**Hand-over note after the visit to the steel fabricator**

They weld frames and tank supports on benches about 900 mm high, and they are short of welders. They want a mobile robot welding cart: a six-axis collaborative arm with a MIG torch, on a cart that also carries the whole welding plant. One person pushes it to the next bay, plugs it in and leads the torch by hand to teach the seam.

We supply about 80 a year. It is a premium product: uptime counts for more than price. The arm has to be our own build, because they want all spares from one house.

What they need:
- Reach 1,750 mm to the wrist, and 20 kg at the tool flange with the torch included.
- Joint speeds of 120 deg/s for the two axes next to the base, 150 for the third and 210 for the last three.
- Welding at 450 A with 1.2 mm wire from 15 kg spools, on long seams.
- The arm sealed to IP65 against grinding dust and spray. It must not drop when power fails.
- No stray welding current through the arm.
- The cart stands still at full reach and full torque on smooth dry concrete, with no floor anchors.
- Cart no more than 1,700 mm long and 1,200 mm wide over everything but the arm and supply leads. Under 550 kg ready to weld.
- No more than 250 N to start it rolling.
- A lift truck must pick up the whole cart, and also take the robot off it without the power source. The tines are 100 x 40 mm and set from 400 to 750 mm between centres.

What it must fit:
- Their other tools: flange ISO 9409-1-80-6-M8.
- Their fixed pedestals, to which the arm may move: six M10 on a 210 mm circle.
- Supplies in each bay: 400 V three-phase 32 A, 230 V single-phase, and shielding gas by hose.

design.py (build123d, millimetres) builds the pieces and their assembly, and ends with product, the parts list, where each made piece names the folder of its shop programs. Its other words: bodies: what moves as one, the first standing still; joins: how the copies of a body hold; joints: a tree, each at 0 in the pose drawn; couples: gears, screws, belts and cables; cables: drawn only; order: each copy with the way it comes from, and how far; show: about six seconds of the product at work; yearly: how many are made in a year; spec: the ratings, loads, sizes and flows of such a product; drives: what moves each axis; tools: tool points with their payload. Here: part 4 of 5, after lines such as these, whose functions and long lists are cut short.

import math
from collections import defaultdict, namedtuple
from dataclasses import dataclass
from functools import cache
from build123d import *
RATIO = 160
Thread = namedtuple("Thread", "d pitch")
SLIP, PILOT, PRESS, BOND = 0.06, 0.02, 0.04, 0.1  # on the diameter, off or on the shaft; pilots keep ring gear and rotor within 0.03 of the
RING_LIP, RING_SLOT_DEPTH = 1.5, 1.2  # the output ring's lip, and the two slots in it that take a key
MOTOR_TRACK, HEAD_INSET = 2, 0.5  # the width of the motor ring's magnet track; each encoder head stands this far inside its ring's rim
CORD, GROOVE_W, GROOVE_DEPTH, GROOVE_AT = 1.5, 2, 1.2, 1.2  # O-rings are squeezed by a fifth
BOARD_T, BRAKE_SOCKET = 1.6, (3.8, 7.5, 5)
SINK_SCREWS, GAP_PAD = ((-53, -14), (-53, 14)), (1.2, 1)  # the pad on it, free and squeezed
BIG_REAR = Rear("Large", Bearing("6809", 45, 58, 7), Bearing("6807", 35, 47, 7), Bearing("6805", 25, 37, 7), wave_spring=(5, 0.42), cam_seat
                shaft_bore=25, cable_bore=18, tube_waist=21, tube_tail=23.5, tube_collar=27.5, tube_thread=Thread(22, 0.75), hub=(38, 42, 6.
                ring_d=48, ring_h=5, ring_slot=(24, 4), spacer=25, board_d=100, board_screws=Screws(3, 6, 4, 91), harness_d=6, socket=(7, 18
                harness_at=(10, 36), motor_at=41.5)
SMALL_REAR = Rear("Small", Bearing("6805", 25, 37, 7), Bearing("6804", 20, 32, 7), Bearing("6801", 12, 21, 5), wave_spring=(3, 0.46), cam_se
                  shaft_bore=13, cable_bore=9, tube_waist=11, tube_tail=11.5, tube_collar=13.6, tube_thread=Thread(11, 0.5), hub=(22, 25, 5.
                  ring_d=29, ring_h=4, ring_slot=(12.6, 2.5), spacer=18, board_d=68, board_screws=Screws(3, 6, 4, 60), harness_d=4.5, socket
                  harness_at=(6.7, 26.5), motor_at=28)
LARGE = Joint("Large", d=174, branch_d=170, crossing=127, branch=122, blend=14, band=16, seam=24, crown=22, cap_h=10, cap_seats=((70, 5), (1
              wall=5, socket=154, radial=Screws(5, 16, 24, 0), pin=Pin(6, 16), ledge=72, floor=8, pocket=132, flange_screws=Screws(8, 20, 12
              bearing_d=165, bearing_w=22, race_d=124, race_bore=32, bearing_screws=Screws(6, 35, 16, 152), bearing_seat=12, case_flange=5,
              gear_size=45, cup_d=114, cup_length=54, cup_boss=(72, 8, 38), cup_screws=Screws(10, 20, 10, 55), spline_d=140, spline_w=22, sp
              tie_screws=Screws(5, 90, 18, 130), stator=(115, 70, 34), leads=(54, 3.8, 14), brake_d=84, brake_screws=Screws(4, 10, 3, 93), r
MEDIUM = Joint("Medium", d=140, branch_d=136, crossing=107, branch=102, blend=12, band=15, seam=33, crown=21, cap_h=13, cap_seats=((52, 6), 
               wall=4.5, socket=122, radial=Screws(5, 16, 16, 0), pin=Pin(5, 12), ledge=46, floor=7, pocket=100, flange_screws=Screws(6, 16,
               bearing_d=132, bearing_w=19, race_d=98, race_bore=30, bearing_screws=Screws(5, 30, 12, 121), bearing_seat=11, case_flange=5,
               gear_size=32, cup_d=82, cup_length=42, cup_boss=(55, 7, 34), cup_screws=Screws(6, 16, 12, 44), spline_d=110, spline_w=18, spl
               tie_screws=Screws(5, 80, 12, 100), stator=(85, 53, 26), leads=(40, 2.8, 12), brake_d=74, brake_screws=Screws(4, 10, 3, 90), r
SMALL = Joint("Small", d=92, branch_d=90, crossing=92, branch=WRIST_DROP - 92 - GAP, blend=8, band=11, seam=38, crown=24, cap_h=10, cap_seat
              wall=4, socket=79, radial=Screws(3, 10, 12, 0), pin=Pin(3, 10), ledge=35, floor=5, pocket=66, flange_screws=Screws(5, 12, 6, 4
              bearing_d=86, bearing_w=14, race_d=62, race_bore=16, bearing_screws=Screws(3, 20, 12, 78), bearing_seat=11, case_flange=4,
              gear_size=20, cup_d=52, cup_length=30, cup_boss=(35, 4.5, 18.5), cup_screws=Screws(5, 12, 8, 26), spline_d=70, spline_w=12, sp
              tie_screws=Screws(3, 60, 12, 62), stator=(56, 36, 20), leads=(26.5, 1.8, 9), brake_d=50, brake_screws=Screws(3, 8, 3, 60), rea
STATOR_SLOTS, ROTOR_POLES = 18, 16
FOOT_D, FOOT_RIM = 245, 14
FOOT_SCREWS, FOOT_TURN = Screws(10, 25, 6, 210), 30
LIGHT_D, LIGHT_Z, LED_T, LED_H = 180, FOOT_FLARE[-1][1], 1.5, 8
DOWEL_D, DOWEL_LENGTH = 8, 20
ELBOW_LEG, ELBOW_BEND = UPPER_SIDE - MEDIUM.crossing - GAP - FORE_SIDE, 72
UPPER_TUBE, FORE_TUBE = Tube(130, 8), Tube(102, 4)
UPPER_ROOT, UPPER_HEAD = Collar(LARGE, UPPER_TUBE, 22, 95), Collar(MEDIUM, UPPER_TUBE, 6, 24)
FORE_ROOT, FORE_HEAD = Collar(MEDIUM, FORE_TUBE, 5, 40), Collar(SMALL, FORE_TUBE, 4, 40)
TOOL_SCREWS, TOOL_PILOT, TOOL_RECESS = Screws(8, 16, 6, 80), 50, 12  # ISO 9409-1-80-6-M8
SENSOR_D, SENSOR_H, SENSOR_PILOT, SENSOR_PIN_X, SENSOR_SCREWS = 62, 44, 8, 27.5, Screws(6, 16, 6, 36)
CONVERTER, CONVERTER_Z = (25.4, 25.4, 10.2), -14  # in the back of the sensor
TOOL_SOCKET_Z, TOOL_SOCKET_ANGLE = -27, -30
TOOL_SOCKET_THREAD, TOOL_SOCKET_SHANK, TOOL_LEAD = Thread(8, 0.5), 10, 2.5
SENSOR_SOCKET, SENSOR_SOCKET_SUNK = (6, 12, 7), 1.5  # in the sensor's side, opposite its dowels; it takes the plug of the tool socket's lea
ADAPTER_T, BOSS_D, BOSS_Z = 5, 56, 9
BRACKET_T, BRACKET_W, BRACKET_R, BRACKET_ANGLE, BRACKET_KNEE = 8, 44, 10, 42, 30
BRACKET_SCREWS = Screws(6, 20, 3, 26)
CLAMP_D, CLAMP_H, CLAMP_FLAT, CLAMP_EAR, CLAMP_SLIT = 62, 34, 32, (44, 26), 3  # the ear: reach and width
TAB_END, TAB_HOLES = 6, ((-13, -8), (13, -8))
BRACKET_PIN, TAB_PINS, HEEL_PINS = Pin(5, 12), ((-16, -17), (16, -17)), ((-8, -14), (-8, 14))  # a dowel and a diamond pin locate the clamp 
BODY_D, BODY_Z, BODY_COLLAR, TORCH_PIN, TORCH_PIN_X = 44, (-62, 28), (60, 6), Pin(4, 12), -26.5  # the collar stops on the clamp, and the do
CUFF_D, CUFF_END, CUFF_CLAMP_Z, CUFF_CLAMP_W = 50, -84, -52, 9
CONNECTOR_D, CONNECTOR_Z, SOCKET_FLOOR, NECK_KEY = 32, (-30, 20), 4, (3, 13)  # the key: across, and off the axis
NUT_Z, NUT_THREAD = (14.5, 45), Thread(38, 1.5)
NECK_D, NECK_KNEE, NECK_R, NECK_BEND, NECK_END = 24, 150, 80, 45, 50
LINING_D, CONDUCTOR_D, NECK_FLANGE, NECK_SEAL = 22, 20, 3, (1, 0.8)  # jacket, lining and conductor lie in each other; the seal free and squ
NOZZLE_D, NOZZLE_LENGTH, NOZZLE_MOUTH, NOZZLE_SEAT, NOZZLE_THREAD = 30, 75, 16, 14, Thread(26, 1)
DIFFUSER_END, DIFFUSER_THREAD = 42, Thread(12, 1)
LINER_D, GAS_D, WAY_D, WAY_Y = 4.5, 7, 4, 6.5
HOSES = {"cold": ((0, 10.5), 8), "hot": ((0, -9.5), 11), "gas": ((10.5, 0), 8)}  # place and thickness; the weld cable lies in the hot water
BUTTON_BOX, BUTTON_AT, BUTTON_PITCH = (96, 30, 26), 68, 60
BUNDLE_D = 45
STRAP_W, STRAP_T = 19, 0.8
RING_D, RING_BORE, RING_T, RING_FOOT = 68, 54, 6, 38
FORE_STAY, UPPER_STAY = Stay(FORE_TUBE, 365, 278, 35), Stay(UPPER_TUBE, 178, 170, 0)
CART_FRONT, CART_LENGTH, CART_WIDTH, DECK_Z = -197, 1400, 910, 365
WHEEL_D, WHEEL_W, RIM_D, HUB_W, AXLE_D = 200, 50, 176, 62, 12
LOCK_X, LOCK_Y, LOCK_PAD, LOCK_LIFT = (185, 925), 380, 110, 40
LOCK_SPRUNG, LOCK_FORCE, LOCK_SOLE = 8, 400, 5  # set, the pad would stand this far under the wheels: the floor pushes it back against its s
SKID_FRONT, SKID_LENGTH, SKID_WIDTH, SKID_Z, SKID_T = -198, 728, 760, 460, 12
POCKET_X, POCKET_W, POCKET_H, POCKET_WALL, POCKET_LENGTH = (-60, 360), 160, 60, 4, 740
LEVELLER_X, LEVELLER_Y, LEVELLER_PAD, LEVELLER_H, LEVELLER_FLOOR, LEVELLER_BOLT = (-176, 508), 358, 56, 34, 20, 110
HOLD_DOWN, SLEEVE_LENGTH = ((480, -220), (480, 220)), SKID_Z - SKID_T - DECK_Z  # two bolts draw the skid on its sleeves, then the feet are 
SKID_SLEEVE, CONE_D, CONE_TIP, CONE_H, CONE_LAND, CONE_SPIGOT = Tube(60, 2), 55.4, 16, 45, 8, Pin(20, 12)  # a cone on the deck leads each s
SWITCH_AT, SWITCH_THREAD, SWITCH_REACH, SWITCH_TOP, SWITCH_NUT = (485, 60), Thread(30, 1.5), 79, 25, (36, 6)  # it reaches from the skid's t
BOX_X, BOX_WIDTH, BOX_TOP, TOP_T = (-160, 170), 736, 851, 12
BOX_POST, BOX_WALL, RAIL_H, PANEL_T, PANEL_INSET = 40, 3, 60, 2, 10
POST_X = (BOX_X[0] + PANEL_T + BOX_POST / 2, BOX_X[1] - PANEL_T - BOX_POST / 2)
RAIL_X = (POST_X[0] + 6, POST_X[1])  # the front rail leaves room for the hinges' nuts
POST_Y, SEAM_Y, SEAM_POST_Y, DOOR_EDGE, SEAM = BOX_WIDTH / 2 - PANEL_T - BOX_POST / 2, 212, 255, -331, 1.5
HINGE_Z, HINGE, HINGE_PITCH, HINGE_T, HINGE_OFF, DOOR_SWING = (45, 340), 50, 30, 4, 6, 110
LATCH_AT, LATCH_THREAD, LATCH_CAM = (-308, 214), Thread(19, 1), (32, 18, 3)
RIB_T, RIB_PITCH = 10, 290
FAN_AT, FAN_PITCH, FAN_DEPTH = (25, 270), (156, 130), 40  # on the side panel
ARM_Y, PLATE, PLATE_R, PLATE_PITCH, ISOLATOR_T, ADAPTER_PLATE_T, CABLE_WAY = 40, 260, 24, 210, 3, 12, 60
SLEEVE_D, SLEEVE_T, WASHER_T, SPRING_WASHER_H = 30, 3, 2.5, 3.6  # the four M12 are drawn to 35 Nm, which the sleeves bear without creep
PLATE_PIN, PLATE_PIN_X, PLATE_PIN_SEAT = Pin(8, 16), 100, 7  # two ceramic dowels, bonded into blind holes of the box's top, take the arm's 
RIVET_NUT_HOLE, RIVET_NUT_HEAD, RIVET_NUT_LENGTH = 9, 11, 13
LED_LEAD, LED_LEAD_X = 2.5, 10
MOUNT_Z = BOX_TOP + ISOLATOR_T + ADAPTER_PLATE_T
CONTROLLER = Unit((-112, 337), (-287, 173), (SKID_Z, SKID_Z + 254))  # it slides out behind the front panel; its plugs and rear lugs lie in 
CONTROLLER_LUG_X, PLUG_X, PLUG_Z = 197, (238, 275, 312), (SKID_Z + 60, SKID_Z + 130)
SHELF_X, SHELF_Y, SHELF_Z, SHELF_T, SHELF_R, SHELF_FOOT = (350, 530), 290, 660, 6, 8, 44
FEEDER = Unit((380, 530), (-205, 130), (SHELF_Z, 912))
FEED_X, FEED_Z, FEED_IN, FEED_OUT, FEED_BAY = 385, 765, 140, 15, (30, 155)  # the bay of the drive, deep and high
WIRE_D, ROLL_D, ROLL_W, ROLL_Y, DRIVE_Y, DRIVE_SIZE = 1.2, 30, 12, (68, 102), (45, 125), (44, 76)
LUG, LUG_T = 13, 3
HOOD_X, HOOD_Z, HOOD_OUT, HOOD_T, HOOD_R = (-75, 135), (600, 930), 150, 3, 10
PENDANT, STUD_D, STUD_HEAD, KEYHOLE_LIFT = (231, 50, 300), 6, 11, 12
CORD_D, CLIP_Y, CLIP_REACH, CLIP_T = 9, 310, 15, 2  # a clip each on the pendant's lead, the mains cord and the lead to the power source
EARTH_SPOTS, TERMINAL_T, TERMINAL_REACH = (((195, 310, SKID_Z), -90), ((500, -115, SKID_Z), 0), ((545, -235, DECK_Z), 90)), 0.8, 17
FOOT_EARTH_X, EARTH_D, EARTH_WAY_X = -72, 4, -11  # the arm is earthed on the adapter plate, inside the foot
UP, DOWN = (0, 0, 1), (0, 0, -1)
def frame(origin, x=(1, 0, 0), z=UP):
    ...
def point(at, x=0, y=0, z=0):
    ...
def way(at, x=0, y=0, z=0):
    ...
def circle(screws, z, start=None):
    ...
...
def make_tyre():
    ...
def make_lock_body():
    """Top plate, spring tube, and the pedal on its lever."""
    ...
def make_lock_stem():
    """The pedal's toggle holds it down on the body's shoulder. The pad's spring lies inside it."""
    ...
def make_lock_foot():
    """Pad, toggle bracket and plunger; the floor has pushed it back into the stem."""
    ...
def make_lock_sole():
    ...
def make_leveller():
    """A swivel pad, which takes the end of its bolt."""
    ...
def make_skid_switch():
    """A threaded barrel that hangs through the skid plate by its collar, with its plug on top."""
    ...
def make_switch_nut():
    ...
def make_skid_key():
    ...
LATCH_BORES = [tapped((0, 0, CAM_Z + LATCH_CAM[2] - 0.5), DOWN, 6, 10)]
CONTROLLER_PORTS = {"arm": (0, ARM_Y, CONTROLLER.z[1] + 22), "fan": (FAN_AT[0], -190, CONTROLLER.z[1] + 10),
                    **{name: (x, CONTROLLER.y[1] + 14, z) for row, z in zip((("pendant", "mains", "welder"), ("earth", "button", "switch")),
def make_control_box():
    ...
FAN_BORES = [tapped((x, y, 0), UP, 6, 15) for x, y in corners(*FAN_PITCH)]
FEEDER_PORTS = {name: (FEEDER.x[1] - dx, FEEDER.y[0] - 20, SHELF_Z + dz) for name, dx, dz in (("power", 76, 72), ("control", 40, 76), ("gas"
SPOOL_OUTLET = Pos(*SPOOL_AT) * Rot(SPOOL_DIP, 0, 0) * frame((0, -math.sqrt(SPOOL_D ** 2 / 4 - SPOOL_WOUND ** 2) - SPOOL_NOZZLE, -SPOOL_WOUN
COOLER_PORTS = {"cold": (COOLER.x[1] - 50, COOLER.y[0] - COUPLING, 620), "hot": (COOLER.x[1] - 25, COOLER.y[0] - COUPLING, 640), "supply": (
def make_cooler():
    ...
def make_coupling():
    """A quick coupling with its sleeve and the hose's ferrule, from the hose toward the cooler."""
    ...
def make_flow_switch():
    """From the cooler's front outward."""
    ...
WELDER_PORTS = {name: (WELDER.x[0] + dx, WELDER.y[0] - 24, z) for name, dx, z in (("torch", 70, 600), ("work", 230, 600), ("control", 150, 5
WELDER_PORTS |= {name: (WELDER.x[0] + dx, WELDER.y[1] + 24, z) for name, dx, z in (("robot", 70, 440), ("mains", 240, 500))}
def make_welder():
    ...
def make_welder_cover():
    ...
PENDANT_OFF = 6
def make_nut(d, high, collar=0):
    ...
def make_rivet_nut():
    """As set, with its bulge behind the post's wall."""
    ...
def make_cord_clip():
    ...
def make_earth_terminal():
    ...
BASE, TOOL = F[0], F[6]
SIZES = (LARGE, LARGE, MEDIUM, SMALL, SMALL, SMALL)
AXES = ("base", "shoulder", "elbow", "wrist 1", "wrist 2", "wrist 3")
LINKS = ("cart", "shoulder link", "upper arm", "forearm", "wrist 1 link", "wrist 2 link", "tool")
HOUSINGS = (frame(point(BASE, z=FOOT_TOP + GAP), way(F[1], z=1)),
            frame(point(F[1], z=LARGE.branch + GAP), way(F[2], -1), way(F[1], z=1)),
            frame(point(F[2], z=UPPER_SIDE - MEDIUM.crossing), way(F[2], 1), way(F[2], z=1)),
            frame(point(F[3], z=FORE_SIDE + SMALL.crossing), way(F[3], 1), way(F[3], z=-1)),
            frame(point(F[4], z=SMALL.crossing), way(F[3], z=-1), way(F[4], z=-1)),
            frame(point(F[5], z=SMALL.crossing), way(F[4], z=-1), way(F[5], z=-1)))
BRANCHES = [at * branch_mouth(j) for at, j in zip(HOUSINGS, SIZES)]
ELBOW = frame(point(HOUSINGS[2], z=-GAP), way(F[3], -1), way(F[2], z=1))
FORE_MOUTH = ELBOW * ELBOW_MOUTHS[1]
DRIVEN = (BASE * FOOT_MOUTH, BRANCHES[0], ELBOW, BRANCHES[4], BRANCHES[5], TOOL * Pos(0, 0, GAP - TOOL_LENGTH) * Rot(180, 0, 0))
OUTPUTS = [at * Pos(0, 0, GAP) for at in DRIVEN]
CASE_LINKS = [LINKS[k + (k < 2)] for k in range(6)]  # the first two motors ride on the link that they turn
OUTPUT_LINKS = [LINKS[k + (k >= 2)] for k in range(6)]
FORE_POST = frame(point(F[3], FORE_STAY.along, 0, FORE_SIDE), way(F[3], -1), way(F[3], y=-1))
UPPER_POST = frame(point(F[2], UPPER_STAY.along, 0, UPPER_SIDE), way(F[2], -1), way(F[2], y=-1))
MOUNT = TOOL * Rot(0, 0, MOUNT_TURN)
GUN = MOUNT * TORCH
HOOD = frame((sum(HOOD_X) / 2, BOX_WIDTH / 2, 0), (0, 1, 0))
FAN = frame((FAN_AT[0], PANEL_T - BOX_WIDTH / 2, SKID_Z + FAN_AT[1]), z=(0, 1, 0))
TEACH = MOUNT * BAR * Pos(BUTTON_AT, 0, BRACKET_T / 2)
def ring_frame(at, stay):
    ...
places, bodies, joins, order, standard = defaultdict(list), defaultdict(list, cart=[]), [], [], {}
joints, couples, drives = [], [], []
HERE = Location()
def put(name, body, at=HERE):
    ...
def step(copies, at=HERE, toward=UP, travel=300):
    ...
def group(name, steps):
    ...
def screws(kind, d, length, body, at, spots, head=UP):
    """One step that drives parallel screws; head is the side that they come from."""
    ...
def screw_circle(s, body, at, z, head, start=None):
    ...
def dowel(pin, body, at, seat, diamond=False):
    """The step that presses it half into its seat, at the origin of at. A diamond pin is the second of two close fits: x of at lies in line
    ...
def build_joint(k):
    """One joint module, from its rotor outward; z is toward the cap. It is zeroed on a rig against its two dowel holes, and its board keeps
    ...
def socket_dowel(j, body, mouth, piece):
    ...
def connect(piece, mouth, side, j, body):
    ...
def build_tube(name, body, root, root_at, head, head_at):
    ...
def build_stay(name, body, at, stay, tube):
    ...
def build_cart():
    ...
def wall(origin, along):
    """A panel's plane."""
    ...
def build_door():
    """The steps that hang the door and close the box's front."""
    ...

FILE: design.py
def build_box(forks):
    top_z, half = BOX_TOP - TOP_T, BOX_WIDTH / 2
    skid, top = put("Skid plate", "cart", Pos(0, 0, SKID_Z - SKID_T)), put("Box top", "cart", Pos(0, 0, top_z))
    pockets = [put("Skid pocket", "cart", frame((x, -POCKET_LENGTH / 2, SKID_Z - SKID_T - POCKET_H / 2), z=(0, 1, 0))) for x in POCKET_X]
    sleeves = [put("Skid sleeve", "cart", Pos(*p, DECK_Z)) for p in HOLD_DOWN]
    posts = [put("Corner post", "cart", Pos(*p, SKID_Z) * Rot(0, 0, 90 * k)) for k, p in enumerate(corners(POST_X[1] - POST_X[0], 2 * POST_Y, sum(POST_X) / 2))]
    rails = [put("Box rail", "cart", frame((x, BOX_POST / 2 - POST_Y, top_z - RAIL_H / 2), z=(0, 1, 0))) for x in RAIL_X]
    seam = put("Seam post", "cart", Pos(POST_X[0], SEAM_POST_Y, SKID_Z))
    ribs = [put("Rib", "cart", frame((0, ARM_Y + s * RIB_PITCH / 2 + RIB_T / 2, top_z), z=(0, -1, 0))) for s in (-1, 1)]
    joins.extend([[p, skid, "weld"] for p in (*pockets, *sleeves, *posts, seam)] + [[rails[k in (1, 2)], p, "weld"] for k, p in enumerate(posts)] + [[seam, rails[0], "weld"]]
                 + [[rib, rail, "weld"] for rib in ribs for rail in rails] + [[top, p, "weld"] for p in (*rails, *ribs)])  # MIG
    feet = [put("Levelling foot", "cart", Pos(*p, DECK_Z)) for p in LEVELLER_SPOTS]
    joins.extend([foot, forks[k % 2], "rests"] for k, foot in enumerate(feet))
    rivet_nuts, lug_tops = [], [(*p, SKID_Z + LUG_T) for p in lug_spots(CONTROLLER)]
    for name, copies_made in (("Corner post", posts), ("Seam post", [seam])):
        for post, at in zip(copies_made, places[name]):
            for b in section_bores(name):
                seat = at * Plane(b.at, z_dir=-Vector(b.along)).location
                rivet_nuts.append(step(put("Rivet nut", "cart", seat), seat, travel=20))
                joins.append([rivet_nuts[-1]["put"][0], post, "stake"])
    jacks = group("levelling bolts", [screws("ISO4017", 16, LEVELLER_BOLT, "cart", HERE, [(*p, DECK_Z + LEVELLER_FLOOR + LEVELLER_BOLT) for p in LEVELLER_SPOTS]),
                                      step([put("Lock nut", "cart", Pos(*p, SKID_Z)) for p in LEVELLER_SPOTS], toward=DOWN, travel=LEVELLER_BOLT)])
    order.append(step(group("skid", [step(skid), step(pockets + sleeves, toward=DOWN), step([*posts, seam]), step(rails), step(ribs), step(top), *rivet_nuts,
                                     step(put("Control box", "cart"), toward=(-1, 0, 0), travel=600),
                                     {"put": screws("ISO4017", 8, 12, "cart", HERE, lug_tops[:2])["put"], "path": [(0, 0, 14), (-300, 0, 0)]},
                                     screws("ISO4017", 8, 12, "cart", HERE, lug_tops[2:]), *build_door(), step(jacks, travel=LEVELLER_BOLT), step(feet, toward=DOWN),
                                     step(put("Skid switch", "cart", Pos(*SWITCH_AT, SKID_Z))),
                                     step(put("Switch nut", "cart", frame((*SWITCH_AT, SKID_Z - SKID_T), z=DOWN)), toward=DOWN, travel=100)])))
    order.append(screws("ISO4017", 10, 70, "cart", HERE, [(*p, SKID_Z) for p in HOLD_DOWN]))
    walls = {"Rear panel": ((BOX_X[1] - PANEL_T, 0), (0, 1, 0), 1), "Vent panel": ((0, PANEL_T - half), (1, 0, 0), 1), "Pendant panel": ((0, half), (1, 0, 0), -1)}
    for name, (origin, along, out) in walls.items():
        at = wall(origin, along)
        panel, face, head = put(name, "cart", at), PANEL_T * (out > 0), (0, 0, out)
        if name == "Vent panel":
            panel = group(name, [step(panel), step(put("Filter fan", "cart", FAN), FAN), screws("ISO7380", 6, 16, "cart", at, [(*p, face) for p in FAN_SPOTS])])
        if name == "Pendant panel":
            panel = group(name, [step(panel), step(put("Pendant hood", "cart", HOOD), at, head), screws("ISO7380", 6, 16, "cart", at, [(*p, -HOOD_T) for p in HOOD_SPOTS], head),
                                 step([put("Hood nut", "cart", at * Pos(*p, PANEL_T)) for p in HOOD_SPOTS], at, travel=20)])
        order.extend([step(panel, at, head, 200), screws("ISO7380", 6, 16, "cart", at, [(*p, face) for p in panel_spots(name)], head)])
    joins.append(["Pendant-1", "Pendant hood-1", "rests"])
    order.extend([{"put": [put("Pendant", "cart", HOOD)], "path": [(0, 0, KEYHOLE_LIFT), way(HOOD, 300)]},
                  step([put("Earth terminal", "cart", Pos(*p) * Rot(0, 0, a)) for p, a in EARTH_SPOTS], travel=20), screws("ISO4017", 6, 8, "cart", Pos(0, 0, TERMINAL_T), EARTH_SCREWS),
                  step([put("Cord clip", "cart", Pos(x, CLIP_Y, SKID_Z) * Rot(0, 0, 90)) for x in PLUG_X], travel=20), screws("ISO4017", 6, 8, "cart", Pos(0, 0, CLIP_T), CLIP_SCREWS),
                  step(put("Feeder shelf", "cart", frame((sum(SHELF_X) / 2, 0, SKID_Z), (0, 1, 0))), travel=420), screws("ISO4017", 8, 16, "cart", HERE, [(*p, SKID_Z + SHELF_T) for p in SHELF_SPOTS]),
                  step([put(name, "cart") for name in ("Wire feeder", "Feeder cover", "Drive guard")]), screws("ISO4017", 6, 10, "cart", HERE, [(*p, SHELF_Z + LUG_T) for p in lug_spots(FEEDER)]),
                  step(put("Spool", "cart")), screws("ISO4017", 6, 10, "cart", HERE, [(*p, SHELF_Z + LUG_T) for p in SPOOL_SPOTS])])


def build_arm():
    isolator, adapter = put("Isolating plate", "cart", Pos(0, ARM_Y, BOX_TOP)), put("Adapter plate", "cart", Pos(0, ARM_Y, BOX_TOP + ISOLATOR_T))
    dowels = [put(name, "cart", BASE * Pos(*p) * Rot(0, 0, FOOT_PIN_TURN)) for name, p in zip(("Foot dowel", "Diamond pin 8x20"), dowel_spots(-ADAPTER_PLATE_T))]
    entry, foot, strip, light = (put(name, "cart", BASE) for name in ("Cable entry", "Foot", "LED strip", "Light ring"))
    pins = [put("Plate dowel", "cart", Pos(x, y + ARM_Y, BOX_TOP - PLATE_PIN_SEAT)) for x, y in PLATE_PINS]
    joins.extend([[d, adapter, "press"] for d in dowels] + [[p, "Box top-1", "glue"] for p in pins] + [[entry, adapter, "press"], [strip, foot, "glue"], [light, foot, "glue"]])
    order.extend([step(pins), step(isolator), step(adapter),
                  *[step([put(name, "cart", BASE * Pos(*p, z)) for p in PLATE_SPOTS]) for name, z in (("Isolating sleeve", 0), ("Plate washer", SLEEVE_T), ("Spring washer", SLEEVE_T + WASHER_T))],
                  screws("ISO4762", 12, 40, "cart", BASE, [(*p, SLEEVE_T + WASHER_T + SPRING_WASHER_H) for p in PLATE_SPOTS]), step(dowels), step(entry),
                  step(put("Earth terminal", "cart", BASE * Pos(FOOT_EARTH_X)), travel=20), screws("ISO4017", 6, 8, "cart", BASE, [(FOOT_EARTH_X, 0, TERMINAL_T)]), step(foot),
                  screw_circle(FOOT_SCREWS, "cart", BASE, FOOT_RIM, UP, FOOT_TURN), step(strip), step(light), socket_dowel(LARGE, "cart", DRIVEN[0], foot)])
    modules, elbow = [build_joint(k) for k in range(6)], put("Elbow", LINKS[3], ELBOW)
    shoulder = group("base and shoulder", [step(modules[0]), *connect(modules[1], BRANCHES[0], UP, LARGE, LINKS[1])])
    elbow = group("elbow bend", [step(elbow), *[socket_dowel(MEDIUM, LINKS[3], mouth, elbow) for mouth in (ELBOW, FORE_MOUTH)]])
    upper = build_tube("Upper arm", LINKS[2], UPPER_ROOT, BRANCHES[1], UPPER_HEAD, BRANCHES[2])
    fore = build_tube("Forearm", LINKS[3], FORE_ROOT, FORE_MOUTH, FORE_HEAD, BRANCHES[3])
    for link in ((shoulder, DRIVEN[0], UP, LARGE, LINKS[0]), (upper, BRANCHES[1], UP, LARGE, LINKS[2]), (modules[2], BRANCHES[2], DOWN, MEDIUM, LINKS[2]), (elbow, ELBOW, DOWN, MEDIUM, LINKS[3]),
                 (fore, FORE_MOUTH, UP, MEDIUM, LINKS[3]), *[(modules[k], BRANCHES[k], DOWN, SMALL, LINKS[k]) for k in (3, 4, 5)]):
        order.extend(connect(*link))
    for j, at, body in zip(SIZES, HOUSINGS, CASE_LINKS):
        rim = at * cap_face(j)
        order.extend([step(put(f"{j.name} gasket", body, rim), rim, travel=70), step(put(f"{j.name} cap", body, at), rim, travel=70)])
        order.extend(screws("ISO7380", j.cap_screws.d, cap_screw_length(j, seat), body, rim, [(x, y, seat)]) for x, y, a, seat in cap_spots(j))
    band, flange, pin = put("Flange band", LINKS[5], HOUSINGS[5]), put("Tool flange", "tool", TOOL), put("Tool dowel", "tool", TOOL * Pos(TOOL_SCREWS.circle / 2, 0, -7.5))
    joins.extend([[pin, flange, "press"], [band, "Small housing-3", "press"]])  # the band is stretched on
    # The socket's lead is plugged into the sensor just before the flange slides over it, and its slack lies round the sensor.
    wired = group("tool flange", [step(flange, TOOL), step(put("Tool socket", "tool", TOOL * TOOL_SOCKET), TOOL * TOOL_SOCKET, travel=15)])
    order.extend([{"put": [band], "in_place": "opened"}, step(wired, TOOL, travel=80), screw_circle(SENSOR_SCREWS, "tool", TOOL, -TOOL_RECESS, UP, 0), step(pin, TOOL, travel=20)])


def build_torch():
    nose, clamp, adapter = GUN * NOSE, put("Torch clamp", "tool", GUN), put("Torch adapter", "tool", MOUNT)
    body = [put(name, "tool", GUN) for name in ("Torch body", "Torch connector", "Torch cuff")] + [put("Cuff clamp", "tool", GUN * Pos(0, 0, CUFF_CLAMP_Z))]
    neck = ([put(name, "tool", GUN) for name in ("Torch neck", "Neck lining", "Neck conductor", "Neck nut")]
            + [put("Nozzle insulator", "tool", nose), put("Neck seal", "tool", GUN * Pos(0, 0, SOCKET_FLOOR + NECK_SEAL[1] - NECK_SEAL[0]))])
    joins.append([clamp, body[0], "clamp"])
    pinned = group("torch clamp", [step(clamp, GUN), *[dowel(BRACKET_PIN, "tool", GUN * frame((-CLAMP_FLAT, y, z), (0, 1, 0), (-1, 0, 0)), clamp, diamond=y > 0) for y, z in TAB_PINS]])
    mount = group("torch mount", [
        step(adapter, MOUNT), *[dowel(BRACKET_PIN, "tool", MOUNT * frame((x, y, BOSS_Z), (0, 1, 0)), adapter, diamond=y > 0) for x, y in HEEL_PINS],
        step(put("Torch bracket", "tool", MOUNT), MOUNT, travel=30), screws("ISO10642", BRACKET_SCREWS.d, BRACKET_SCREWS.length, "tool", MOUNT, circle(BRACKET_SCREWS, BOSS_Z + BRACKET_T)),
        step(put("Teach button", "tool", TEACH), TEACH, travel=10), screws("ISO7380", 4, 16, "tool", TEACH, [(*b.at[:2], -BRACKET_T) for b in BUTTON_BORES], DOWN),
        step(pinned, GUN, (1, 0, 0), 30), screws("ISO4017", 6, 16, "tool", GUN, [(-CLAMP_FLAT - BRACKET_T, *p) for p in TAB_HOLES], (-1, 0, 0))])
    order.extend([step(mount, MOUNT, travel=30), screws("ISO7380", TOOL_SCREWS.d, TOOL_SCREWS.length, "tool", MOUNT, adapter_spots()),
                  dowel(TORCH_PIN, "tool", GUN * frame((TORCH_PIN_X, 0, -CLAMP_H), z=DOWN), clamp), step(body, GUN, DOWN, 70),
                  screws("ISO4762", 6, 25, "tool", GUN, [(CLAMP_EAR[1] / 2, CLAMP_SCREW_Y, z) for z in CLAMP_SCREW_Z], (1, 0, 0)), step(neck, GUN, travel=40),
                  *[step(put(name, "tool", nose * Pos(0, 0, z)), nose, travel=80) for name, z in (("Diffuser", 0), ("Contact tip", DIFFUSER_END), ("Nozzle", 0))]])


build_box(build_cart())
build_arm()
build_torch()
build_stay("Forearm", LINKS[3], FORE_POST, FORE_STAY, "Forearm tube-1")
build_stay("Upper arm", LINKS[2], UPPER_POST, UPPER_STAY, "Upper arm tube-1")

# ================================================================ cables and hoses
# 100-240 V, 8 A: mains cord -> fuse and switch of the control box. 400 V three-phase, 32 A: mains cord -> breaker of the power source.
#   Each cord earths its own case, the power source's the cooler too; green and yellow wires bond the skid, the cart and the arm's adapter plate to the control box, on bare metal.
#   The harness's tinned braid carries that earth on from board to board (PE); one plated hole and its brass post bond each joint. The isolating plate keeps the weld current off this path.
# 48 V, 16 A mean and 52 A for two seconds, isolated from mains: control box, with its clamp for braking energy -> two contactors -> 20 A time-lag fuse -> arm harness (+48V, GND).
#   The harness is plugged from board to board. It has two PTFE power cores (2.5 mm2, from the elbow on 1.5 mm2), the SAFE core (0.5 mm2) and a CAN pair; its power cores, plugs and board planes bear the fuse's 20 A.
#   The shoulder at rated torque and full speed takes 2000 W; the controller slows a move that would ask more than the supply gives.
#   Each board: three half bridges -> motor leads (rated and peak: large 36 and 46 A in 4 mm2, medium 18 and 28 A in 2.5 mm2, small 6 and 10 A in 0.75 mm2). No brake or logic hangs on this rail.
#   The last length feeds the tool converter, whose 24 V, 2.5 A feed the force sensor and, through its socket and the plugged lead, the tool socket (2 A). The LED strip has its own lead (48 V, 0.06 A) and 0.5 A fuse.
#   The CAN pair runs through every board and the converter to the force sensor; the sensor and the control box each end it with 120 ohms.
# 48 V SAFE, 0.6 A mean and 1.4 A peak: control box -> both contacts of its stop relay -> 3 A fuse -> SAFE core. It has no tie to the bridges' rail, so a turning motor cannot feed it.
#   Each board: SAFE -> brake coil -> one switch; SAFE -> 12 V and 3.3 V for gate drivers, controller and the two encoder heads under it.
#   The brakes are lifted one after another at the full 48 V for 0.3 s (0.83 A, in the wrist 0.42 A), and then held at a third of it by pulsing that switch (4.4 and 2.2 W).
# 24 V, 2 A: control box -> pendant, filter fan, freedrive button (a safe input), skid switch, and the power source's robot port.
#   The skid switch's two safe outputs feed the contacts of the pendant's emergency stop, so that a skid off its deck stops the arm as that button does.
#   The pendant's emergency stop opens the stop relay and both contactors, and takes the arc and feed enable away. Without SAFE every brake closes and every gate is off, whatever a board's controller does.
# 230 V, 1.3 A: power source -> cooler, whose flow switch locks the arc. 40 V, 5 A: power source -> feeder's motor and gas valve.
# 450 A weld circuit: power source -> feeder -> the bundle's water-cooled cable -> torch connector -> neck conductor -> diffuser -> tip; back by the work lead.
#   Body, neck nut, jacket and nozzle are insulated from it.
# The ranges are the bare arm's; its own links and the torch bundle allow about half a turn each way, which the controller's limits are set to.
def stop(body, at, p, heading=None):
    return [body, point(at, *p), heading and way(at, *heading)]


def on(body, *spots):
    return [[body, p, None] for p in spots]


def back(stops):
    return [[body, p, heading and tuple(-Vector(heading))] for body, p, heading in stops[::-1]]


def cable(d, finish, stops):
    """Where no heading is given, the cable runs on evenly between its neighbours."""
    through = []
    for k, (body, p, heading) in enumerate(stops):
        before, after = Vector(stops[max(k - 1, 0)][1]), Vector(stops[min(k + 1, len(stops) - 1)][1])
        even = sum((v.normalized() for v in (Vector(p) - before, after - Vector(p)) if v.length), Vector())
        through.append([body, [round(v, 2) for v in p], [round(v, 4) for v in Vector(heading or even).normalized()]])
    return {"d": d, "finish": finish, "through": through}


def through_joint(k):
    """Up the hollow shaft, where it can twist, and over into the board's inlet; the loop is flatter under the elbow's cap."""
    j, at, case = SIZES[k], HOUSINGS[k] * ON_BOARD, CASE_LINKS[k]
    (x, y), z = j.rear.harness_at, j.board_z + BOARD_T + j.rear.socket[2]
    return [stop(OUTPUT_LINKS[k], at, (0, 0, -3), UP), stop(case, at, (0, 0, z), UP), stop(case, at, (x / 2, y / 2, z + math.hypot(x, y) / 2 - 2 * (j is MEDIUM)), (x, y, 0)), stop(case, at, (x, y, z), DOWN)]


def out_of_branch(k):
    """From the board's outlet into the next joint, or well into the tube."""
    j, at, case = SIZES[k], HOUSINGS[k], CASE_LINKS[k]
    (x, y), (wide, _, high) = j.rear.harness_at, j.rear.socket
    outlet = stop(case, at * ON_BOARD, (-x, y + wide / 2, j.board_z + BOARD_T + high / 2), (0.45 * (j is SMALL), 1, 0))
    return [outlet] + [stop(case, at, (j.branch + j.d / 2, 0, j.crossing), (1, 0, 0))] * (k in (1, 2, 3))


def joint_leads(k):
    """Three phases from the stator, and both ends of the brake's coil. They go round the board's edge, with slack to plug them from the side."""
    j, at, case, r = SIZES[k], HOUSINGS[k] * ON_BOARD, CASE_LINKS[k], SIZES[k].rear
    bend, mouth, z = 3.2 * j.leads[1], -r.motor_at - r.socket[0] / 2, j.board_z + BOARD_T + r.socket[2] / 2
    phases = [[((x, y, j.stator_z + j.stator[2]), UP), ((x, y, j.brake_z), UP), ((mouth - bend, y, z - bend), UP), ((mouth, y, z), AFT)] for x, y in lead_spots(j)]
    low, high, edge = j.brake_z + r.brake_h - 3, j.board_z + BOARD_T + BRAKE_SOCKET[2] / 2, brake_pads(r)[0][0] + BRAKE_SOCKET[0] / 2
    coil = [[((j.brake_d / 2, y, low), AFT), ((edge, y, low), AFT), ((edge + (high - low) / 2, y, (high + low) / 2), UP), ((edge, y, high), FORE)] for _, y in brake_pads(r)]
    return [cable(d, colour, [stop(case, at, *p) for p in lead]) for d, colour, leads in ((j.leads[1], "orange rubber", phases), (1.2, "white rubber", coil)) for lead in leads]


def tool_lead():
    """From the tool socket round the force sensor to its plug."""
    r = (SENSOR_D + TOOL_LEAD) / 2 + 0.2
    return ([stop("tool", TOOL * TOOL_SOCKET, (0, 0, -TOOL_SOCKET_SHANK), DOWN)]
            + [stop("tool", TOOL * Rot(0, 0, a), (r, 0, TOOL_SOCKET_Z), (0, 1, 0)) for a in (TOOL_SOCKET_ANGLE + 14, 45, 110)]
            + [stop("tool", TOOL, (-r, SENSOR_SOCKET[1] / 2, TOOL_SOCKET_Z), (0, -1, 0))])


def port(p, heading):
    return [["cart", p, heading]]


def clipped(k):
    return port((PLUG_X[k], CLIP_Y, SKID_Z + CORD_D / 2 + 1), IN)


def terminal(k):
    """The wire leaves the crimp."""
    p, a = EARTH_SPOTS[k]
    return [stop("cart", Pos(*p) * Rot(0, 0, a), (TERMINAL_REACH, 0, 3), (1, 0, 0))]


def foot_earth():
    """From the arm's plug at the control box up through the cable entry, and over to the terminal in the foot."""
    crimp = FOOT_EARTH_X + TERMINAL_REACH
    r = (EARTH_WAY_X - crimp) / 3
    return [stop("cart", BASE, (x, 0, z), heading) for x, z, heading in ((EARTH_WAY_X, CONTROLLER_PORTS["arm"][2] - MOUNT_Z, UP), (EARTH_WAY_X, 3 + r, UP), (EARTH_WAY_X - r, 3 + 2 * r, FORE),
                                                                         (crimp + r, 3 + r, DOWN), (crimp, 3, FORE))]


def along_neck(p, start, end):
    """From start in the torch's body, round the bend, to end in its nose."""
    return [stop("tool", GUN, (*p, z), UP) for z in (start, NECK_KNEE)] + [stop("tool", GUN * NOSE, (*p, z), UP) for z in (-NECK_END, end)]


OUT, IN, AFT, FORE = (0, -1, 0), (0, 1, 0), (1, 0, 0), (-1, 0, 0)
SHEATH, EARTH, HOT, COLD = "black rubber", "#7a9a2a rubber", "#c0362e rubber", "#2f62b8 rubber"
HARNESS, THIN = BIG_REAR.harness_d, SMALL_REAR.harness_d
ROUND_ELBOW = [stop(LINKS[3], ELBOW, (0, 0, ELBOW_BEND - ELBOW_LEG), DOWN), stop(LINKS[3], ELBOW, (ELBOW_BEND, 0, -ELBOW_LEG), (1, 0, 0))]
FORE_EYE, UPPER_EYE = ring_frame(FORE_POST, FORE_STAY), ring_frame(UPPER_POST, UPPER_STAY)
# The bundle leaves the feeder along the line of feed, turns back in one loop behind the box, and bends nowhere under 135 radius, where the wire stays elastic.
BUNDLE = ([stop("tool", GUN, (0, 0, CUFF_END), DOWN)] + on("tool", (-1470, -375, 1445)) + on(LINKS[5], (-1430, -445, 1495), (-1410, -605, 1500)) + on(LINKS[4], (-1390, -670, 1485), (-1335, -750, 1465))
          + on(LINKS[3], (-1275, -790, 1470), (-1185, -805, 1500), (-1095, -780, 1565), (-1035, -725, 1635), (-970, -605, 1755)) + [stop(LINKS[3], FORE_EYE, (0, 0, 0), DOWN)]
          + on(LINKS[3], (-900, -360, 1835), (-870, -235, 1835)) + on(LINKS[2], (-795, -70, 1820), (-690, 0, 1795)) + [stop(LINKS[2], UPPER_EYE, (0, 0, 0), DOWN)]
          + on(LINKS[2], (-250, 185, 1470)) + on(LINKS[1], (-50, 275, 1285), (110, 245, 1125))
          + on("cart", (150, 145, 1035), (150, -60, 955), (195, -130, 895), (280, -145, 825), (355, -90, 780)) + port((FEED_X, FEED_OUT, FEED_Z), IN))
BUTTON_LEAD = ([stop("tool", TEACH, (BUTTON_BOX[0] / 2 + 12, 0, BUTTON_BOX[2] / 2), (1, 0, 0))] + [stop("tool", GUN, p) for p in ((-54, -22, -16), (-44, -48, -40), (-22, -50, -80))] + on("tool", (-1500, -390, 1465))
               + on(LINKS[5], (-1450, -465, 1465)) + on(LINKS[4], (-1425, -585, 1445), (-1385, -715, 1430)) + on(LINKS[3], (-1335, -795, 1460), (-1210, -805, 1525), (-1080, -735, 1630), (-990, -630, 1765))
               + [stop(LINKS[3], FORE_EYE, (-12, 42, 0), DOWN)] + on(LINKS[3], (-935, -375, 1810), (-890, -210, 1835)) + on(LINKS[2], (-830, -45, 1820), (-695, 35, 1795), (-470, 100, 1690), (-255, 215, 1470))
               + on(LINKS[1], (-45, 305, 1285), (135, 255, 1135)) + on("cart", (175, 135, 1045), (170, -70, 985), (210, -170, 885), (250, -115, 775), (265, 40, 730), (270, 185, 720), (275, 245, 640))
               + port(CONTROLLER_PORTS["button"], OUT))
HOT_COIL = ((750, -400, 605), (715, -405, 515), (520, -390, 480), (345, -370, 480), (230, -325, 580), (350, -345, 660), (525, -375, 665), (615, -360, 555), (465, -410, 485), (295, -385, 495), (205, -335, 600), (300, -375, 695), (425, -335, 695))
COLD_COIL = ((720, -400, 595), (700, -425, 485), (570, -400, 470), (350, -365, 495), (220, -310, 590), (320, -370, 675), (565, -360, 665), (615, -395, 555), (500, -405, 475), (320, -370, 510), (240, -320, 610), (300, -345, 700), (400, -315, 700))
cables = [
    cable(HARNESS, SHEATH, port(CONTROLLER_PORTS["arm"], UP) + through_joint(0)),
    cable(HARNESS, SHEATH, out_of_branch(0) + through_joint(1)),
    cable(HARNESS, SHEATH, out_of_branch(1) + back(out_of_branch(2))),
    cable(THIN, SHEATH, back(through_joint(2)) + ROUND_ELBOW + back(out_of_branch(3))),
    cable(THIN, SHEATH, back(through_joint(3)) + back(out_of_branch(4))),
    cable(THIN, SHEATH, back(through_joint(4)) + back(out_of_branch(5))),
    cable(THIN, SHEATH, back(through_joint(5)) + [stop("tool", OUTPUTS[5], (0, 0, CONVERTER_Z + SMALL_REAR.socket[2]), DOWN)]),
    cable(TOOL_LEAD, SHEATH, tool_lead()),
    *[lead for k in range(6) for lead in joint_leads(k)],
    cable(LED_LEAD, SHEATH, [stop("cart", BASE, p, heading) for p, heading in (((LARGE.band_seat / 2, 0, LIGHT_Z + 5), FORE), ((45, 0, LIGHT_Z + 5), FORE), ((LED_LEAD_X, 0, 45), DOWN), ((LED_LEAD_X, 0, CONTROLLER_PORTS["arm"][2] - MOUNT_Z), DOWN))]),
    cable(4, SHEATH, port(CONTROLLER_PORTS["fan"], UP) + [stop("cart", FAN, (0, 0, FAN_DEPTH + 50), DOWN), stop("cart", FAN, (0, 0, FAN_DEPTH), DOWN)]),
    cable(CORD_D, SHEATH, port(CONTROLLER_PORTS["pendant"], IN) + clipped(0) + on("cart", (215, 395, 470), (110, 425, 490)) + [stop("cart", HOOD, (HOOD_T + PENDANT_OFF + PENDANT[1] / 2, 0, PENDANT_Z - PENDANT[2] / 2 - 20), UP)]),
    cable(CORD_D, SHEATH, port(CONTROLLER_PORTS["mains"], IN) + clipped(1) + on("cart", (278, 400, 460), (290, 490, 380), (320, 540, 130), (380, 590, 12), (520, 640, 5))),
    cable(CORD_D, SHEATH, port(CONTROLLER_PORTS["welder"], IN) + clipped(2) + on("cart", (340, 395, 462), (470, 425, 410), (640, 420, 372), (820, 410, 390)) + port(WELDER_PORTS["robot"], OUT)),
    cable(EARTH_D, EARTH, port(CONTROLLER_PORTS["earth"], IN) + on("cart", (215, 235, 550), (197, 250, 490)) + back(terminal(0))),
    cable(EARTH_D, EARTH, terminal(1) + on("cart", (540, -130, 452), (545, -165, 395)) + back(terminal(2))),
    cable(EARTH_D, EARTH, foot_earth()),
    cable(5, SHEATH, port(CONTROLLER_PORTS["switch"], IN) + on("cart", (335, 240, 570), (400, 235, 530), (470, 130, 525)) + port((*SWITCH_AT, SKID_Z + SWITCH_TOP), DOWN)),
    cable(16, SHEATH, port(WELDER_PORTS["mains"], IN) + on("cart", (1080, 450, 450), (1100, 520, 200), (1140, 560, 25), (1300, 600, 8))),
    cable(8, SHEATH, port(WELDER_PORTS["cooler"], OUT) + on("cart", (920, -410, 390), (700, -330, 385)) + port(COOLER_PORTS["supply"], IN)),
    cable(20, SHEATH, port(WELDER_PORTS["torch"], OUT) + on("cart", (850, -390, 640), (670, -405, 720), (510, -365, 740)) + port(FEEDER_PORTS["power"], IN)),
    cable(12, SHEATH, port(WELDER_PORTS["control"], OUT) + on("cart", (900, -430, 600), (720, -445, 700), (545, -375, 745)) + port(FEEDER_PORTS["control"], IN)),
    cable(20, SHEATH, port(WELDER_PORTS["work"], OUT) + on("cart", (1020, -430, 540), (975, -490, 380), (970, -520, 130), (860, -580, 12), (400, -640, 10))),
    cable(8, "green rubber", port(FEEDER_PORTS["gas"], OUT) + on("cart", (520, -380, 660), (620, -490, 450), (740, -590, 80), (950, -680, 4))),
    cable(14, HOT, port(COOLER_PORTS["hot"], OUT) + on("cart", *HOT_COIL) + port(FEEDER_PORTS["hot"], IN)),
    cable(14, COLD, port(COOLER_PORTS["cold"], OUT) + on("cart", *COLD_COIL) + port(FEEDER_PORTS["cold"], IN)),
    cable(8, SHEATH, [stop("cart", SPOOL_OUTLET, (0, 0, 0), UP)] + port((FEED_X, FEED_IN, FEED_Z), OUT)),  # wire conduit
    cable(WIRE_D, "copper", port((FEED_X, FEED_IN, FEED_Z), OUT) + port((FEED_X, FEED_OUT, FEED_Z), OUT)),  # the wire between the rolls
    cable(BUNDLE_D, "#3a3b38 rubber", BUNDLE),
    *[cable(d, colour, [stop("tool", GUN, (*p, z), UP) for z in (CUFF_END, CONNECTOR_Z[0] - 2)]) for (p, d), colour in zip(HOSES.values(), (COLD, HOT, "green rubber"))],
    cable(LINER_D, "steel", along_neck((0, 0), CUFF_END, DIFFUSER_END - 10)),  # wire liner
    cable(5, SHEATH, BUTTON_LEAD),
]


def pose(*values):
    return dict(zip(AXES, values))


FREED = {j["name"]: -LOCK_SPRUNG if "after" in j else LOCK_LIFT for j in joints if j["type"] == "slide"}
WELD = ((-2.4, 1.6, -3.3, 2.5, 1.3, -2.2), (2.3, -1.9, 3.9, -2.8, -1.2, 2.1), (6.4, -6.3, 12.8, -8.9, -3.2, 6))
show = [{"move": {**pose(13.3, 12.1, 3.1, -36, -14.7, 40.9), **FREED}, "seconds": 1.1},
        {"move": {**pose(-7.2, 6.4, -5.7, 1.5, 3.9, -6.5), **dict.fromkeys(FREED, 0)}, "seconds": 1.3},
        {"move": pose(-7.2, 4, -8.2, 6.4, 3.9, -6.5), "seconds": 0.4},
        *[{"move": pose(*values), "seconds": 0.8, "steady": True, "light": True} for values in WELD],
        {"move": pose(3.7, 3, 6, -4.8, 9.2, -14.2), "seconds": 0.8}]


# ================================================================ what each piece is
STEEL, ALU, CAST = "mild steel S235", "aluminium 6061-T6", "aluminium A356"
BLACK, GREY, PALE_BLUE, RED = "#17181a paint", "#8e9196 paint", "#b5cfdc paint", "#b3202a paint"


def made(material, finish, *names):
    return {name: {"folder": name.lower().replace(" ", "_"), "material": material, "finish": finish} for name in names}


def bought(what, finish, material, grams, **more):
    return {"bought": what, "finish": finish, "material": material, "grams": grams, **more}


def joint_pieces(j, race, gear, motor, brake):
    """race, gear, motor: the grams of their parts, and the motor's rated torque and watts; brake: its grams, its torque, and the watts that lift it."""
    n, (d, _, length), r = j.name, j.stator, j.rear
    cross_roller = f"crossed roller bearing {j.race_bore}x{j.bearing_d}x{j.bearing_w} with mounting holes"
    reducer = f"strain wave reducer, cup component set, size {j.gear_size}, {RATIO}:1"
    kit = f"frameless servo motor {d}x{length} 48 V {motor[3]} W, {motor[2]} Nm at {j.speed * RATIO // 6} rpm"
    holder = f"spring-applied brake {j.brake_d}x{r.brake_h} with floating disc, {brake[2]} Nm, over-excited coil: holds at 16 V {brake[3] / 9:.1f} W, lifts at 48 V"
    return {**made(CAST, GREY, f"{n} housing"), **made("PA12", PALE_BLUE, f"{n} cap"), **made("foam", "black rubber", f"{n} gasket"), **made("rubber EPDM", "black rubber", f"{n} band"),
            **made(ALU, "aluminium", *[f"{n} {name}" for name in ("hollow shaft", "stator carrier", "end plate")]),
            **made("steel C45", "blackened steel", f"{n} output flange", f"{n} gear case"), **made("alloy steel 42CrMo4", "steel", f"{n} rotor shaft"),
            f"{n} outer race": bought(cross_roller, "steel", "steel", race[0]), f"{n} inner race": bought(cross_roller, "steel", "steel", race[1], threads=threads(race_bores(j))),
            **{f"{n} {name}": bought(reducer, "steel", "steel", grams) for name, grams in zip(("circular spline", "flexspline", "wave generator"), gear)},
            f"{n} stator": bought(kit, "copper", "steel", motor[0]), f"{n} rotor": bought(kit, "steel", "steel", motor[1]),
            f"{n} brake": bought(holder, "blackened steel", "steel", brake[0]), f"{n} brake disc": bought(holder, "steel", "steel", brake[1]),
            f"{n} lead bush": bought(f"split three-way grommet for {j.leads[1]} leads", "black rubber", "silicone", round(j.leads[2] ** 2 / 180, 1)),
            f"{n} harness grommet": bought(f"split grommet, cable grip for a {r.cable_bore} hole", "black rubber", "rubber EPDM", round(r.cable_bore / 18, 1)),
            f"{n} O-ring": bought(f"O-ring {j.socket - 4}x{CORD} NBR", "black rubber", "rubber NBR", round(j.socket / 140, 1)),
            f"{n} seal": bought(f"rotary shaft seal {j.socket}x{j.bearing_d}x5.5 NBR", "black rubber", "rubber NBR", round(j.d / 8))}


def rear_pieces(r, amps, grams):
    n, tail, tube = r.name, r.tail_thread, r.tube_thread
    return {**made("FR4", "green plastic", f"{n} drive board"),
            f"{n} brake hub": bought(f"square hub {r.hub[0]} for a spring-applied brake, bore {r.tail} with flat", "steel", "steel", grams[0]),
            f"{n} motor ring": bought(f"encoder magnet ring {r.tail}x{r.ring_d} on a nut M{tail.d}x{tail.pitch}, with {ROTOR_POLES} poles in a track {MOTOR_TRACK} wide at its face's rim", "blackened steel", "steel", grams[1],
                                      threads=[fine_thread(tail, *motor_ring_thread(r))]),
            f"{n} output ring": bought(f"encoder magnet ring {output_ring_d(r)} on a slotted cap nut M{tube.d}x{tube.pitch}, with 2 poles across its diameter", "blackened steel", "steel", grams[2],
                                       threads=[fine_thread(tube, 0, r.ring_h - RING_LIP)]),
            f"{n} wave spring": bought(f"wave spring washer for bearing {r.front_bearing.code}, free height 3, {r.front_bearing.d + 20} N", "steel", "spring steel", grams[3], flexible=True),
            f"{n} spacer": bought(f"hexagon standoff M3x{r.spacer}, male and female", "brass", "brass", round(r.spacer / 6, 1), threads=threads(spacer_bores(r)) + [fine_thread(Thread(3, 0.5), 0, -6, True)]),
            f"{n} socket": bought(f"keyed board connector with plug, 3 power and 3 signal poles, 60 V {amps} A, {2 * amps} A peak", "yellow plastic", "PA6", 2),
            f"{n} motor socket": bought(f"keyed 3-pole board connector with plug, pitch {r.motor_pitch:g}, 60 V {amps} A, {2 * amps} A peak", "yellow plastic", "PA6", 2)}


def bearing_pieces(b, grams=None):
    return {f"Bearing {b.code} {side}": bought(f"ball bearing {b.code} {b.bore}x{b.d}x{b.width}", "steel", "steel", grams / 2) if grams else {"bought": f"BEARING {b.code}"} for side in ("inner", "outer")}


WHEEL = f"caster wheel {WHEEL_D}x{WHEEL_W}, polyurethane on iron, with roller bearing, 550 kg"
SWIVEL = f"swivel caster fork for {WHEEL_D} wheel, 550 kg"
LOCK = f"pedal floor brake, self-locking toggle with return spring; rubber-soled pad, sprung {LOCK_SPRUNG} past the floor with {LOCK_FORCE} N"
FEEDER_NAME, WELDER_NAME = "MIG feed unit with four-roll drive and gas valve, 40 V 200 W", "MIG power source 450 A, 400 V three-phase, with breaker"
COOLER_NAME = "torch water cooler 230 V 300 W with pump, tank, radiator, fan and flow switch"
TORCH_NAME = "robot MIG torch cable assembly 450 A, with water-cooled power cable, crimped hoses and insulated keyed body"
NECK_NAME = f"water-cooled exchange neck 450 A, {NECK_BEND} degrees, with insulated jacket and cooled nozzle seat"
SENSOR_NAME = f"six-axis force sensor {SENSOR_D}x{SENSOR_H} 24 V 2 W, with terminated CAN port and keyed 8-pole socket for the tool's lines"
HINGE_NAME, LATCH_NAME = f"surface hinge {HINGE}x{HINGE} with stop at {DOOR_SWING} degrees", "quarter-turn wing latch with detent brake"
SWITCH_NAME = "coded RFID safety switch M30x1.5, 24 V, with two safe outputs, plug, nut and key"
BASE_BRAKE = f"spring-applied brake {LARGE.brake_d}x{BIG_REAR.brake_h} with floating disc and weaker springs, 4 Nm, over-excited coil: holds at 16 V 4.4 W, lifts at 48 V"
pieces = {
    **joint_pieces(LARGE, (1400, 1800), (850, 290, 780), (1600, 500, 6, 2000), (440, 50, 8, 40)), **joint_pieces(MEDIUM, (820, 920), (480, 115, 300), (600, 110, 2.4, 1000), (320, 35, 4, 40)),
    **joint_pieces(SMALL, (260, 280), (140, 38, 100), (190, 48, 0.55, 320), (100, 16, 0.8, 20)), **rear_pieces(BIG_REAR, 45, (24, 65, 18, 1.1)), **rear_pieces(SMALL_REAR, 20, (9, 20, 5, 0.7)),
    **bearing_pieces(BIG_REAR.front_bearing, 40), **bearing_pieces(BIG_REAR.rear_bearing, 29), **bearing_pieces(BIG_REAR.inner_bearing),
    **bearing_pieces(SMALL_REAR.rear_bearing), **bearing_pieces(SMALL_REAR.inner_bearing),
    **made(ALU, "aluminium", "Foot", "Tool flange", "Torch adapter", "Heat sink", *[f"{link} {part}" for link in ("Upper arm", "Forearm") for part in ("root", "tube", "head")]),
    **made(CAST, GREY, "Elbow"), **made("acrylic", "#7fc4ff plastic", "Light ring"), **made("rubber EPDM", "black rubber", "Flange band"),
    **made(STEEL, BLACK, *SECTIONS, "Deck", "Pad", "Push bar", "Guide cone", "Skid plate", "Skid sleeve", "Box top", "Rib", "Feeder shelf", "Pendant hood", "Torch bracket", "Saddle", "Post cap", "Forearm post", "Upper arm post", "Bundle ring"),
    **made("steel DC01", BLACK, *PANEL_POSTS), **made(STEEL, "zinc steel", "Adapter plate"), **made(ALU, BLACK, "Torch clamp"),
    **made("phenolic laminate", "black plastic", "Isolating plate", "Isolating sleeve"),
    "Torch body": bought(TORCH_NAME, "black plastic", "phenolic laminate", 100, threads=[fine_thread(NUT_THREAD, BODY_Z[1], NUT_Z[0] + 1.5, True)]),
    "Torch connector": bought(TORCH_NAME, "brass", "brass", 290), "Torch cuff": bought(TORCH_NAME, "#3a3b38 rubber", "rubber CR", 20),
    "Cuff clamp": bought(TORCH_NAME, "stainless steel", "stainless steel 304", 18),
    "Torch neck": bought(NECK_NAME, "stainless steel", "stainless steel 304", 170, threads=[fine_thread(NOZZLE_THREAD, NOZZLE_SEAT, 0, True, NOSE)]),
    "Neck conductor": bought(NECK_NAME, "copper", "copper", 600, threads=[fine_thread(DIFFUSER_THREAD, NOZZLE_SEAT, 3, False, NOSE)]),
    "Neck nut": bought(NECK_NAME, "black plastic", "phenolic laminate", 30, threads=[fine_thread(NUT_THREAD, NUT_Z[0], JACKET_Z + NECK_FLANGE)]),
    "Neck lining": bought(NECK_NAME, "white plastic", "PTFE", 36), "Nozzle insulator": bought(NECK_NAME, "white plastic", "alumina ceramic", 8), "Neck seal": bought(NECK_NAME, "black rubber", "rubber FKM", 0.5),
    "Diffuser": bought("MIG tip holder with gas diffuser, M12x1 to M10", "copper", "copper", 28, threads=threads(TIP_BORES) + [fine_thread(DIFFUSER_THREAD, 4, NOZZLE_SEAT, True)]),
    "Nozzle": bought(f"screw-on MIG gas nozzle M26x1, mouth {NOZZLE_MOUTH}", "copper", "copper", 130, threads=[fine_thread(NOZZLE_THREAD, 0, NOZZLE_SEAT + 1)]),
    "Contact tip": bought("MIG contact tip M10 for 1.2 wire", "copper", "copper", 26, threads=[{"male": True, "d": 10, "pitch": 1.5, "from": (0, 0, 0), "to": (0, 0, -10)}]),
    "Force sensor": bought(SENSOR_NAME, "aluminium", "aluminium", 160, threads=threads(SENSOR_BORES)), "Sensor socket": bought(SENSOR_NAME, "white plastic", "PA6", 0.6),
    "Tool socket": bought("panel socket M8x0.5, 8-pole, with 130 lead and keyed plug", "black plastic", "PA6", 3, threads=[fine_thread(TOOL_SOCKET_THREAD, 0, -TOOL_SOCKET_SHANK, True)]),
    "Tool converter": bought("DC-DC converter module, 36-75 V in, 24 V 60 W out, with current limit and through pins for a CAN pair", "blackened steel", "aluminium", 20),
    "Gap pad": bought(f"self-adhesive insulating thermal pad {GAP_PAD[0]} thick, 6 W/mK", "#8fa3c4 rubber", "silicone", 2),
    "Brake socket": bought("keyed 2-pole board connector with plug, pitch 2.5, 3 A", "white plastic", "PA6", 0.3),
    "Base brake": bought(BASE_BRAKE, "blackened steel", "steel", 440), "Base brake disc": bought(BASE_BRAKE, "steel", "steel", 50),
    "Cable entry": bought(f"split cable entry grommet for a {CABLE_WAY} hole", "black rubber", "rubber EPDM", 50),
    "Ring grommet": bought(f"open grommet for a {RING_BORE} hole in {RING_T} plate", "black rubber", "rubber EPDM", 8),
    "Cord clip": bought(f"lined P-clip, cord grip for {CORD_D} cable", "zinc steel", "steel", 6), "Earth terminal": bought("ring terminal M6 for 6 mm2", "tin", "copper", 3),
    "Rivet nut": bought("blind rivet nut M6, small head", "zinc steel", "steel", 4, set=True, threads=[{"male": False, "d": 6, "pitch": 1, "from": (0, 0, -5), "to": (0, 0, -RIVET_NUT_LENGTH)}]),
    "LED strip": bought("LED strip ring 48 V 3 W", "white plastic", "silicone", 8),
    "Teach button": bought("freedrive push button in housing, 24 V", "black plastic", "PA6", 110, threads=threads(BUTTON_BORES)),
    **{f"{link} strap": bought(f"T-bolt band clamp {STRAP_W} wide for {tube.d} tube", "stainless steel", "stainless steel 304", 90, flexible=True) for link, tube in (("Forearm", FORE_TUBE), ("Upper arm", UPPER_TUBE))},
    "Rigid caster": bought(f"rigid caster fork for {WHEEL_D} wheel, 550 kg", "zinc steel", "steel", 2100),
    "Swivel plate": bought(SWIVEL, "zinc steel", "steel", 1800), "Swivel fork": bought(SWIVEL, "zinc steel", "steel", 1500),

    "Wheel centre": bought(WHEEL, "#c9c9c0 paint", "cast iron", 3400), "Tyre": bought(WHEEL, "#6e3a30 plastic", "TPU", 430),
    "Floor lock": bought(LOCK, "blackened steel", "steel", 2200), "Lock stem": bought(LOCK, "zinc steel", "steel", 330),
    "Lock foot": bought(LOCK, "zinc steel", "steel", 1020), "Lock sole": bought(LOCK, "black rubber", "rubber NBR", 50),
    "Levelling foot": bought(f"swivel levelling foot M16, pad {LEVELLER_PAD}", "zinc steel", "steel", 320, threads=[fine_thread(Thread(16, 2), LEVELLER_H, LEVELLER_FLOOR)]),
    "Skid switch": bought(SWITCH_NAME, "black plastic", "PBT-GF30", 110, threads=[fine_thread(SWITCH_THREAD, -SWITCH_REACH, 0, True)]),
    "Switch nut": bought(SWITCH_NAME, "zinc steel", "steel", 20, threads=[fine_thread(SWITCH_THREAD, 0, SWITCH_NUT[1])]), "Skid key": bought(SWITCH_NAME, "yellow plastic", "PBT-GF30", 25),
    "Fixed hinge leaf": bought(HINGE_NAME, BLACK, "zinc", 38), "Door hinge leaf": bought(HINGE_NAME, BLACK, "zinc", 36),
    "Latch housing": bought(LATCH_NAME, BLACK, "zinc", 30, threads=[fine_thread(LATCH_THREAD, 18, 0, True)]), "Latch wing": bought(LATCH_NAME, BLACK, "zinc", 80, threads=threads(LATCH_BORES)),
    "Latch cam": bought(f"latch cam {LATCH_CAM[0]} long", "zinc steel", "steel", 14), "Latch nut": bought("latch nut M19x1", "zinc steel", "steel", 7, threads=[fine_thread(LATCH_THREAD, 0, 4)]),
    "Control box": bought("robot control box 100-240 V, 48 V 750 W mean and 2500 W peak out, with fuses, mains switch, stop contactors and two-channel stop relay", "#9a9da0 paint", "steel", 12000),
    "Pendant": bought("teach pendant 24 V 10 W with emergency stop button", "dark grey plastic", "PC-ABS", 1800),
    "Filter fan": bought("filter fan 120 mm 24 V 5 W", "black plastic", "PBT-GF30", 400, threads=threads(FAN_BORES)),
    "Wire feeder": bought(FEEDER_NAME, BLACK, "steel", 11000), "Feeder cover": bought(FEEDER_NAME, RED, "steel", 2000), "Drive guard": bought(FEEDER_NAME, "clear", "polycarbonate", 22),
    "Spool": bought("15 kg wire spool in enclosure, with hub brake", "#2a2b2d plastic", "HDPE", 18000),
    "Cooler": bought(COOLER_NAME, "#6b6e6c paint", "steel", 20000), "Hose coupling": bought(COOLER_NAME, "brass", "brass", 180), "Flow switch": bought(COOLER_NAME, "brass", "brass", 400),
    "Power source": bought(WELDER_NAME, BLACK, "steel", 40000), "Power source cover": bought(WELDER_NAME, RED, "steel", 5000),
    "Axle nut": {"bought": "ISO7040 M12"}, "Lock nut": {"bought": "ISO4035 M16"}, "Hood nut": {"bought": "ISO7040 M6"},
    "Hinge nut": {"bought": "ISO4032 M4"}, "Plate washer": bought(f"hardened washer 13x{SLEEVE_D}x{WASHER_T}", "zinc steel", "steel", 11),
    "Spring washer": bought("conical spring washer DIN 6796 M12, free height 3.95", "blackened steel", "spring steel", 12),
    "Plate dowel": bought(f"zirconia dowel pin {PLATE_PIN.d}x{PLATE_PIN.length}, ground to a slip fit", "white plastic", "zirconia ceramic", 5),
    **{f"Diamond pin {d}x{length}": bought(f"hardened and ground locating pin with diamond head, shank {d} s6, head {d - PILOT:g}, {length} long", "steel", "steel", grams)
       for (d, length), grams in ((SMALL.pin, 0.4), (BRACKET_PIN, 1.5), ((DOWEL_D, DOWEL_LENGTH), 6.2))},
    "Foot dowel": {"bought": f"ISO2338 {DOWEL_D}x{DOWEL_LENGTH}"}, "Tool dowel": {"bought": f"ISO2338 {DOWEL_D}x12"}, **standard}


def copies(name, piece):
    return [at * piece for at in places[name]]


if __name__ == "__main__":
    assembly = Compound(children=[
        *copies("Deck", make_deck()),  # Deck
        *copies("Fork tube", make_section("Fork tube")),  # Fork tube
        *copies("Cross member", make_section("Cross member")),  # Cross member
        *copies("Pad", make_pad()),  # Pad
        *copies("Guide cone", make_guide_cone()),  # Guide cone
        *copies("Push bar", make_push_bar()),  # Push bar
        *copies("Rigid caster", make_rigid_caster()),  # Rigid caster
        *copies("Wheel centre", make_wheel_centre()),  # Wheel centre
        *copies("Tyre", make_tyre()),  # Tyre
        *copies("Axle nut", make_nut(12, 10.8, 3.6)),  # Axle nut
        *copies("Swivel plate", make_swivel_plate()),  # Swivel plate
        *copies("Swivel fork", make_swivel_fork()),  # Swivel fork
        *copies("Floor lock", make_lock_body()),  # Floor lock
        *copies("Lock stem", make_lock_stem()),  # Lock stem
        *copies("Lock foot", make_lock_foot()),  # Lock foot
        *copies("Lock sole", make_lock_sole()),  # Lock sole
        *copies("Power source", make_welder()),  # Power source
        *copies("Power source cover", make_welder_cover()),  # Power source cover
        *copies("Cooler", make_cooler()),  # Cooler
        *copies("Hose coupling", make_coupling()),  # Hose coupling
        *copies("Flow switch", make_flow_switch()),  # Flow switch
        *copies("Skid plate", make_skid()),  # Skid plate
        *copies("Box top", make_box_top()),  # Box top
        *copies("Skid pocket", make_section("Skid pocket")),  # Skid pocket
        *copies("Skid sleeve", make_tube(SKID_SLEEVE, SLEEVE_LENGTH)),  # Skid sleeve
        *copies("Corner post", make_section("Corner post")),  # Corner post
        *copies("Box rail", make_section("Box rail")),  # Box rail
        *copies("Seam post", make_section("Seam post")),  # Seam post
        *copies("Rib", make_rib()),  # Rib
        *copies("Levelling foot", make_leveller()),  # Levelling foot
        *copies("Skid switch", make_skid_switch()),  # Skid switch
        *copies("Switch nut", make_switch_nut()),  # Switch nut
        *copies("Skid key", make_skid_key()),  # Skid key
        *copies("Rivet nut", make_rivet_nut()),  # Rivet nut
        *copies("Lock nut", make_nut(16, 8)),  # Lock nut
        *copies("Control box", make_control_box()),  # Control box
        *copies("Earth terminal", make_earth_terminal()),  # Earth terminal
        *copies("Cord clip", make_cord_clip()),  # Cord clip
        *copies("Front panel", make_panel("Front panel")),  # Front panel
        *copies("Narrow panel", make_panel("Narrow panel")),  # Narrow panel
        *copies("Door stile", make_panel("Door stile")),  # Door stile
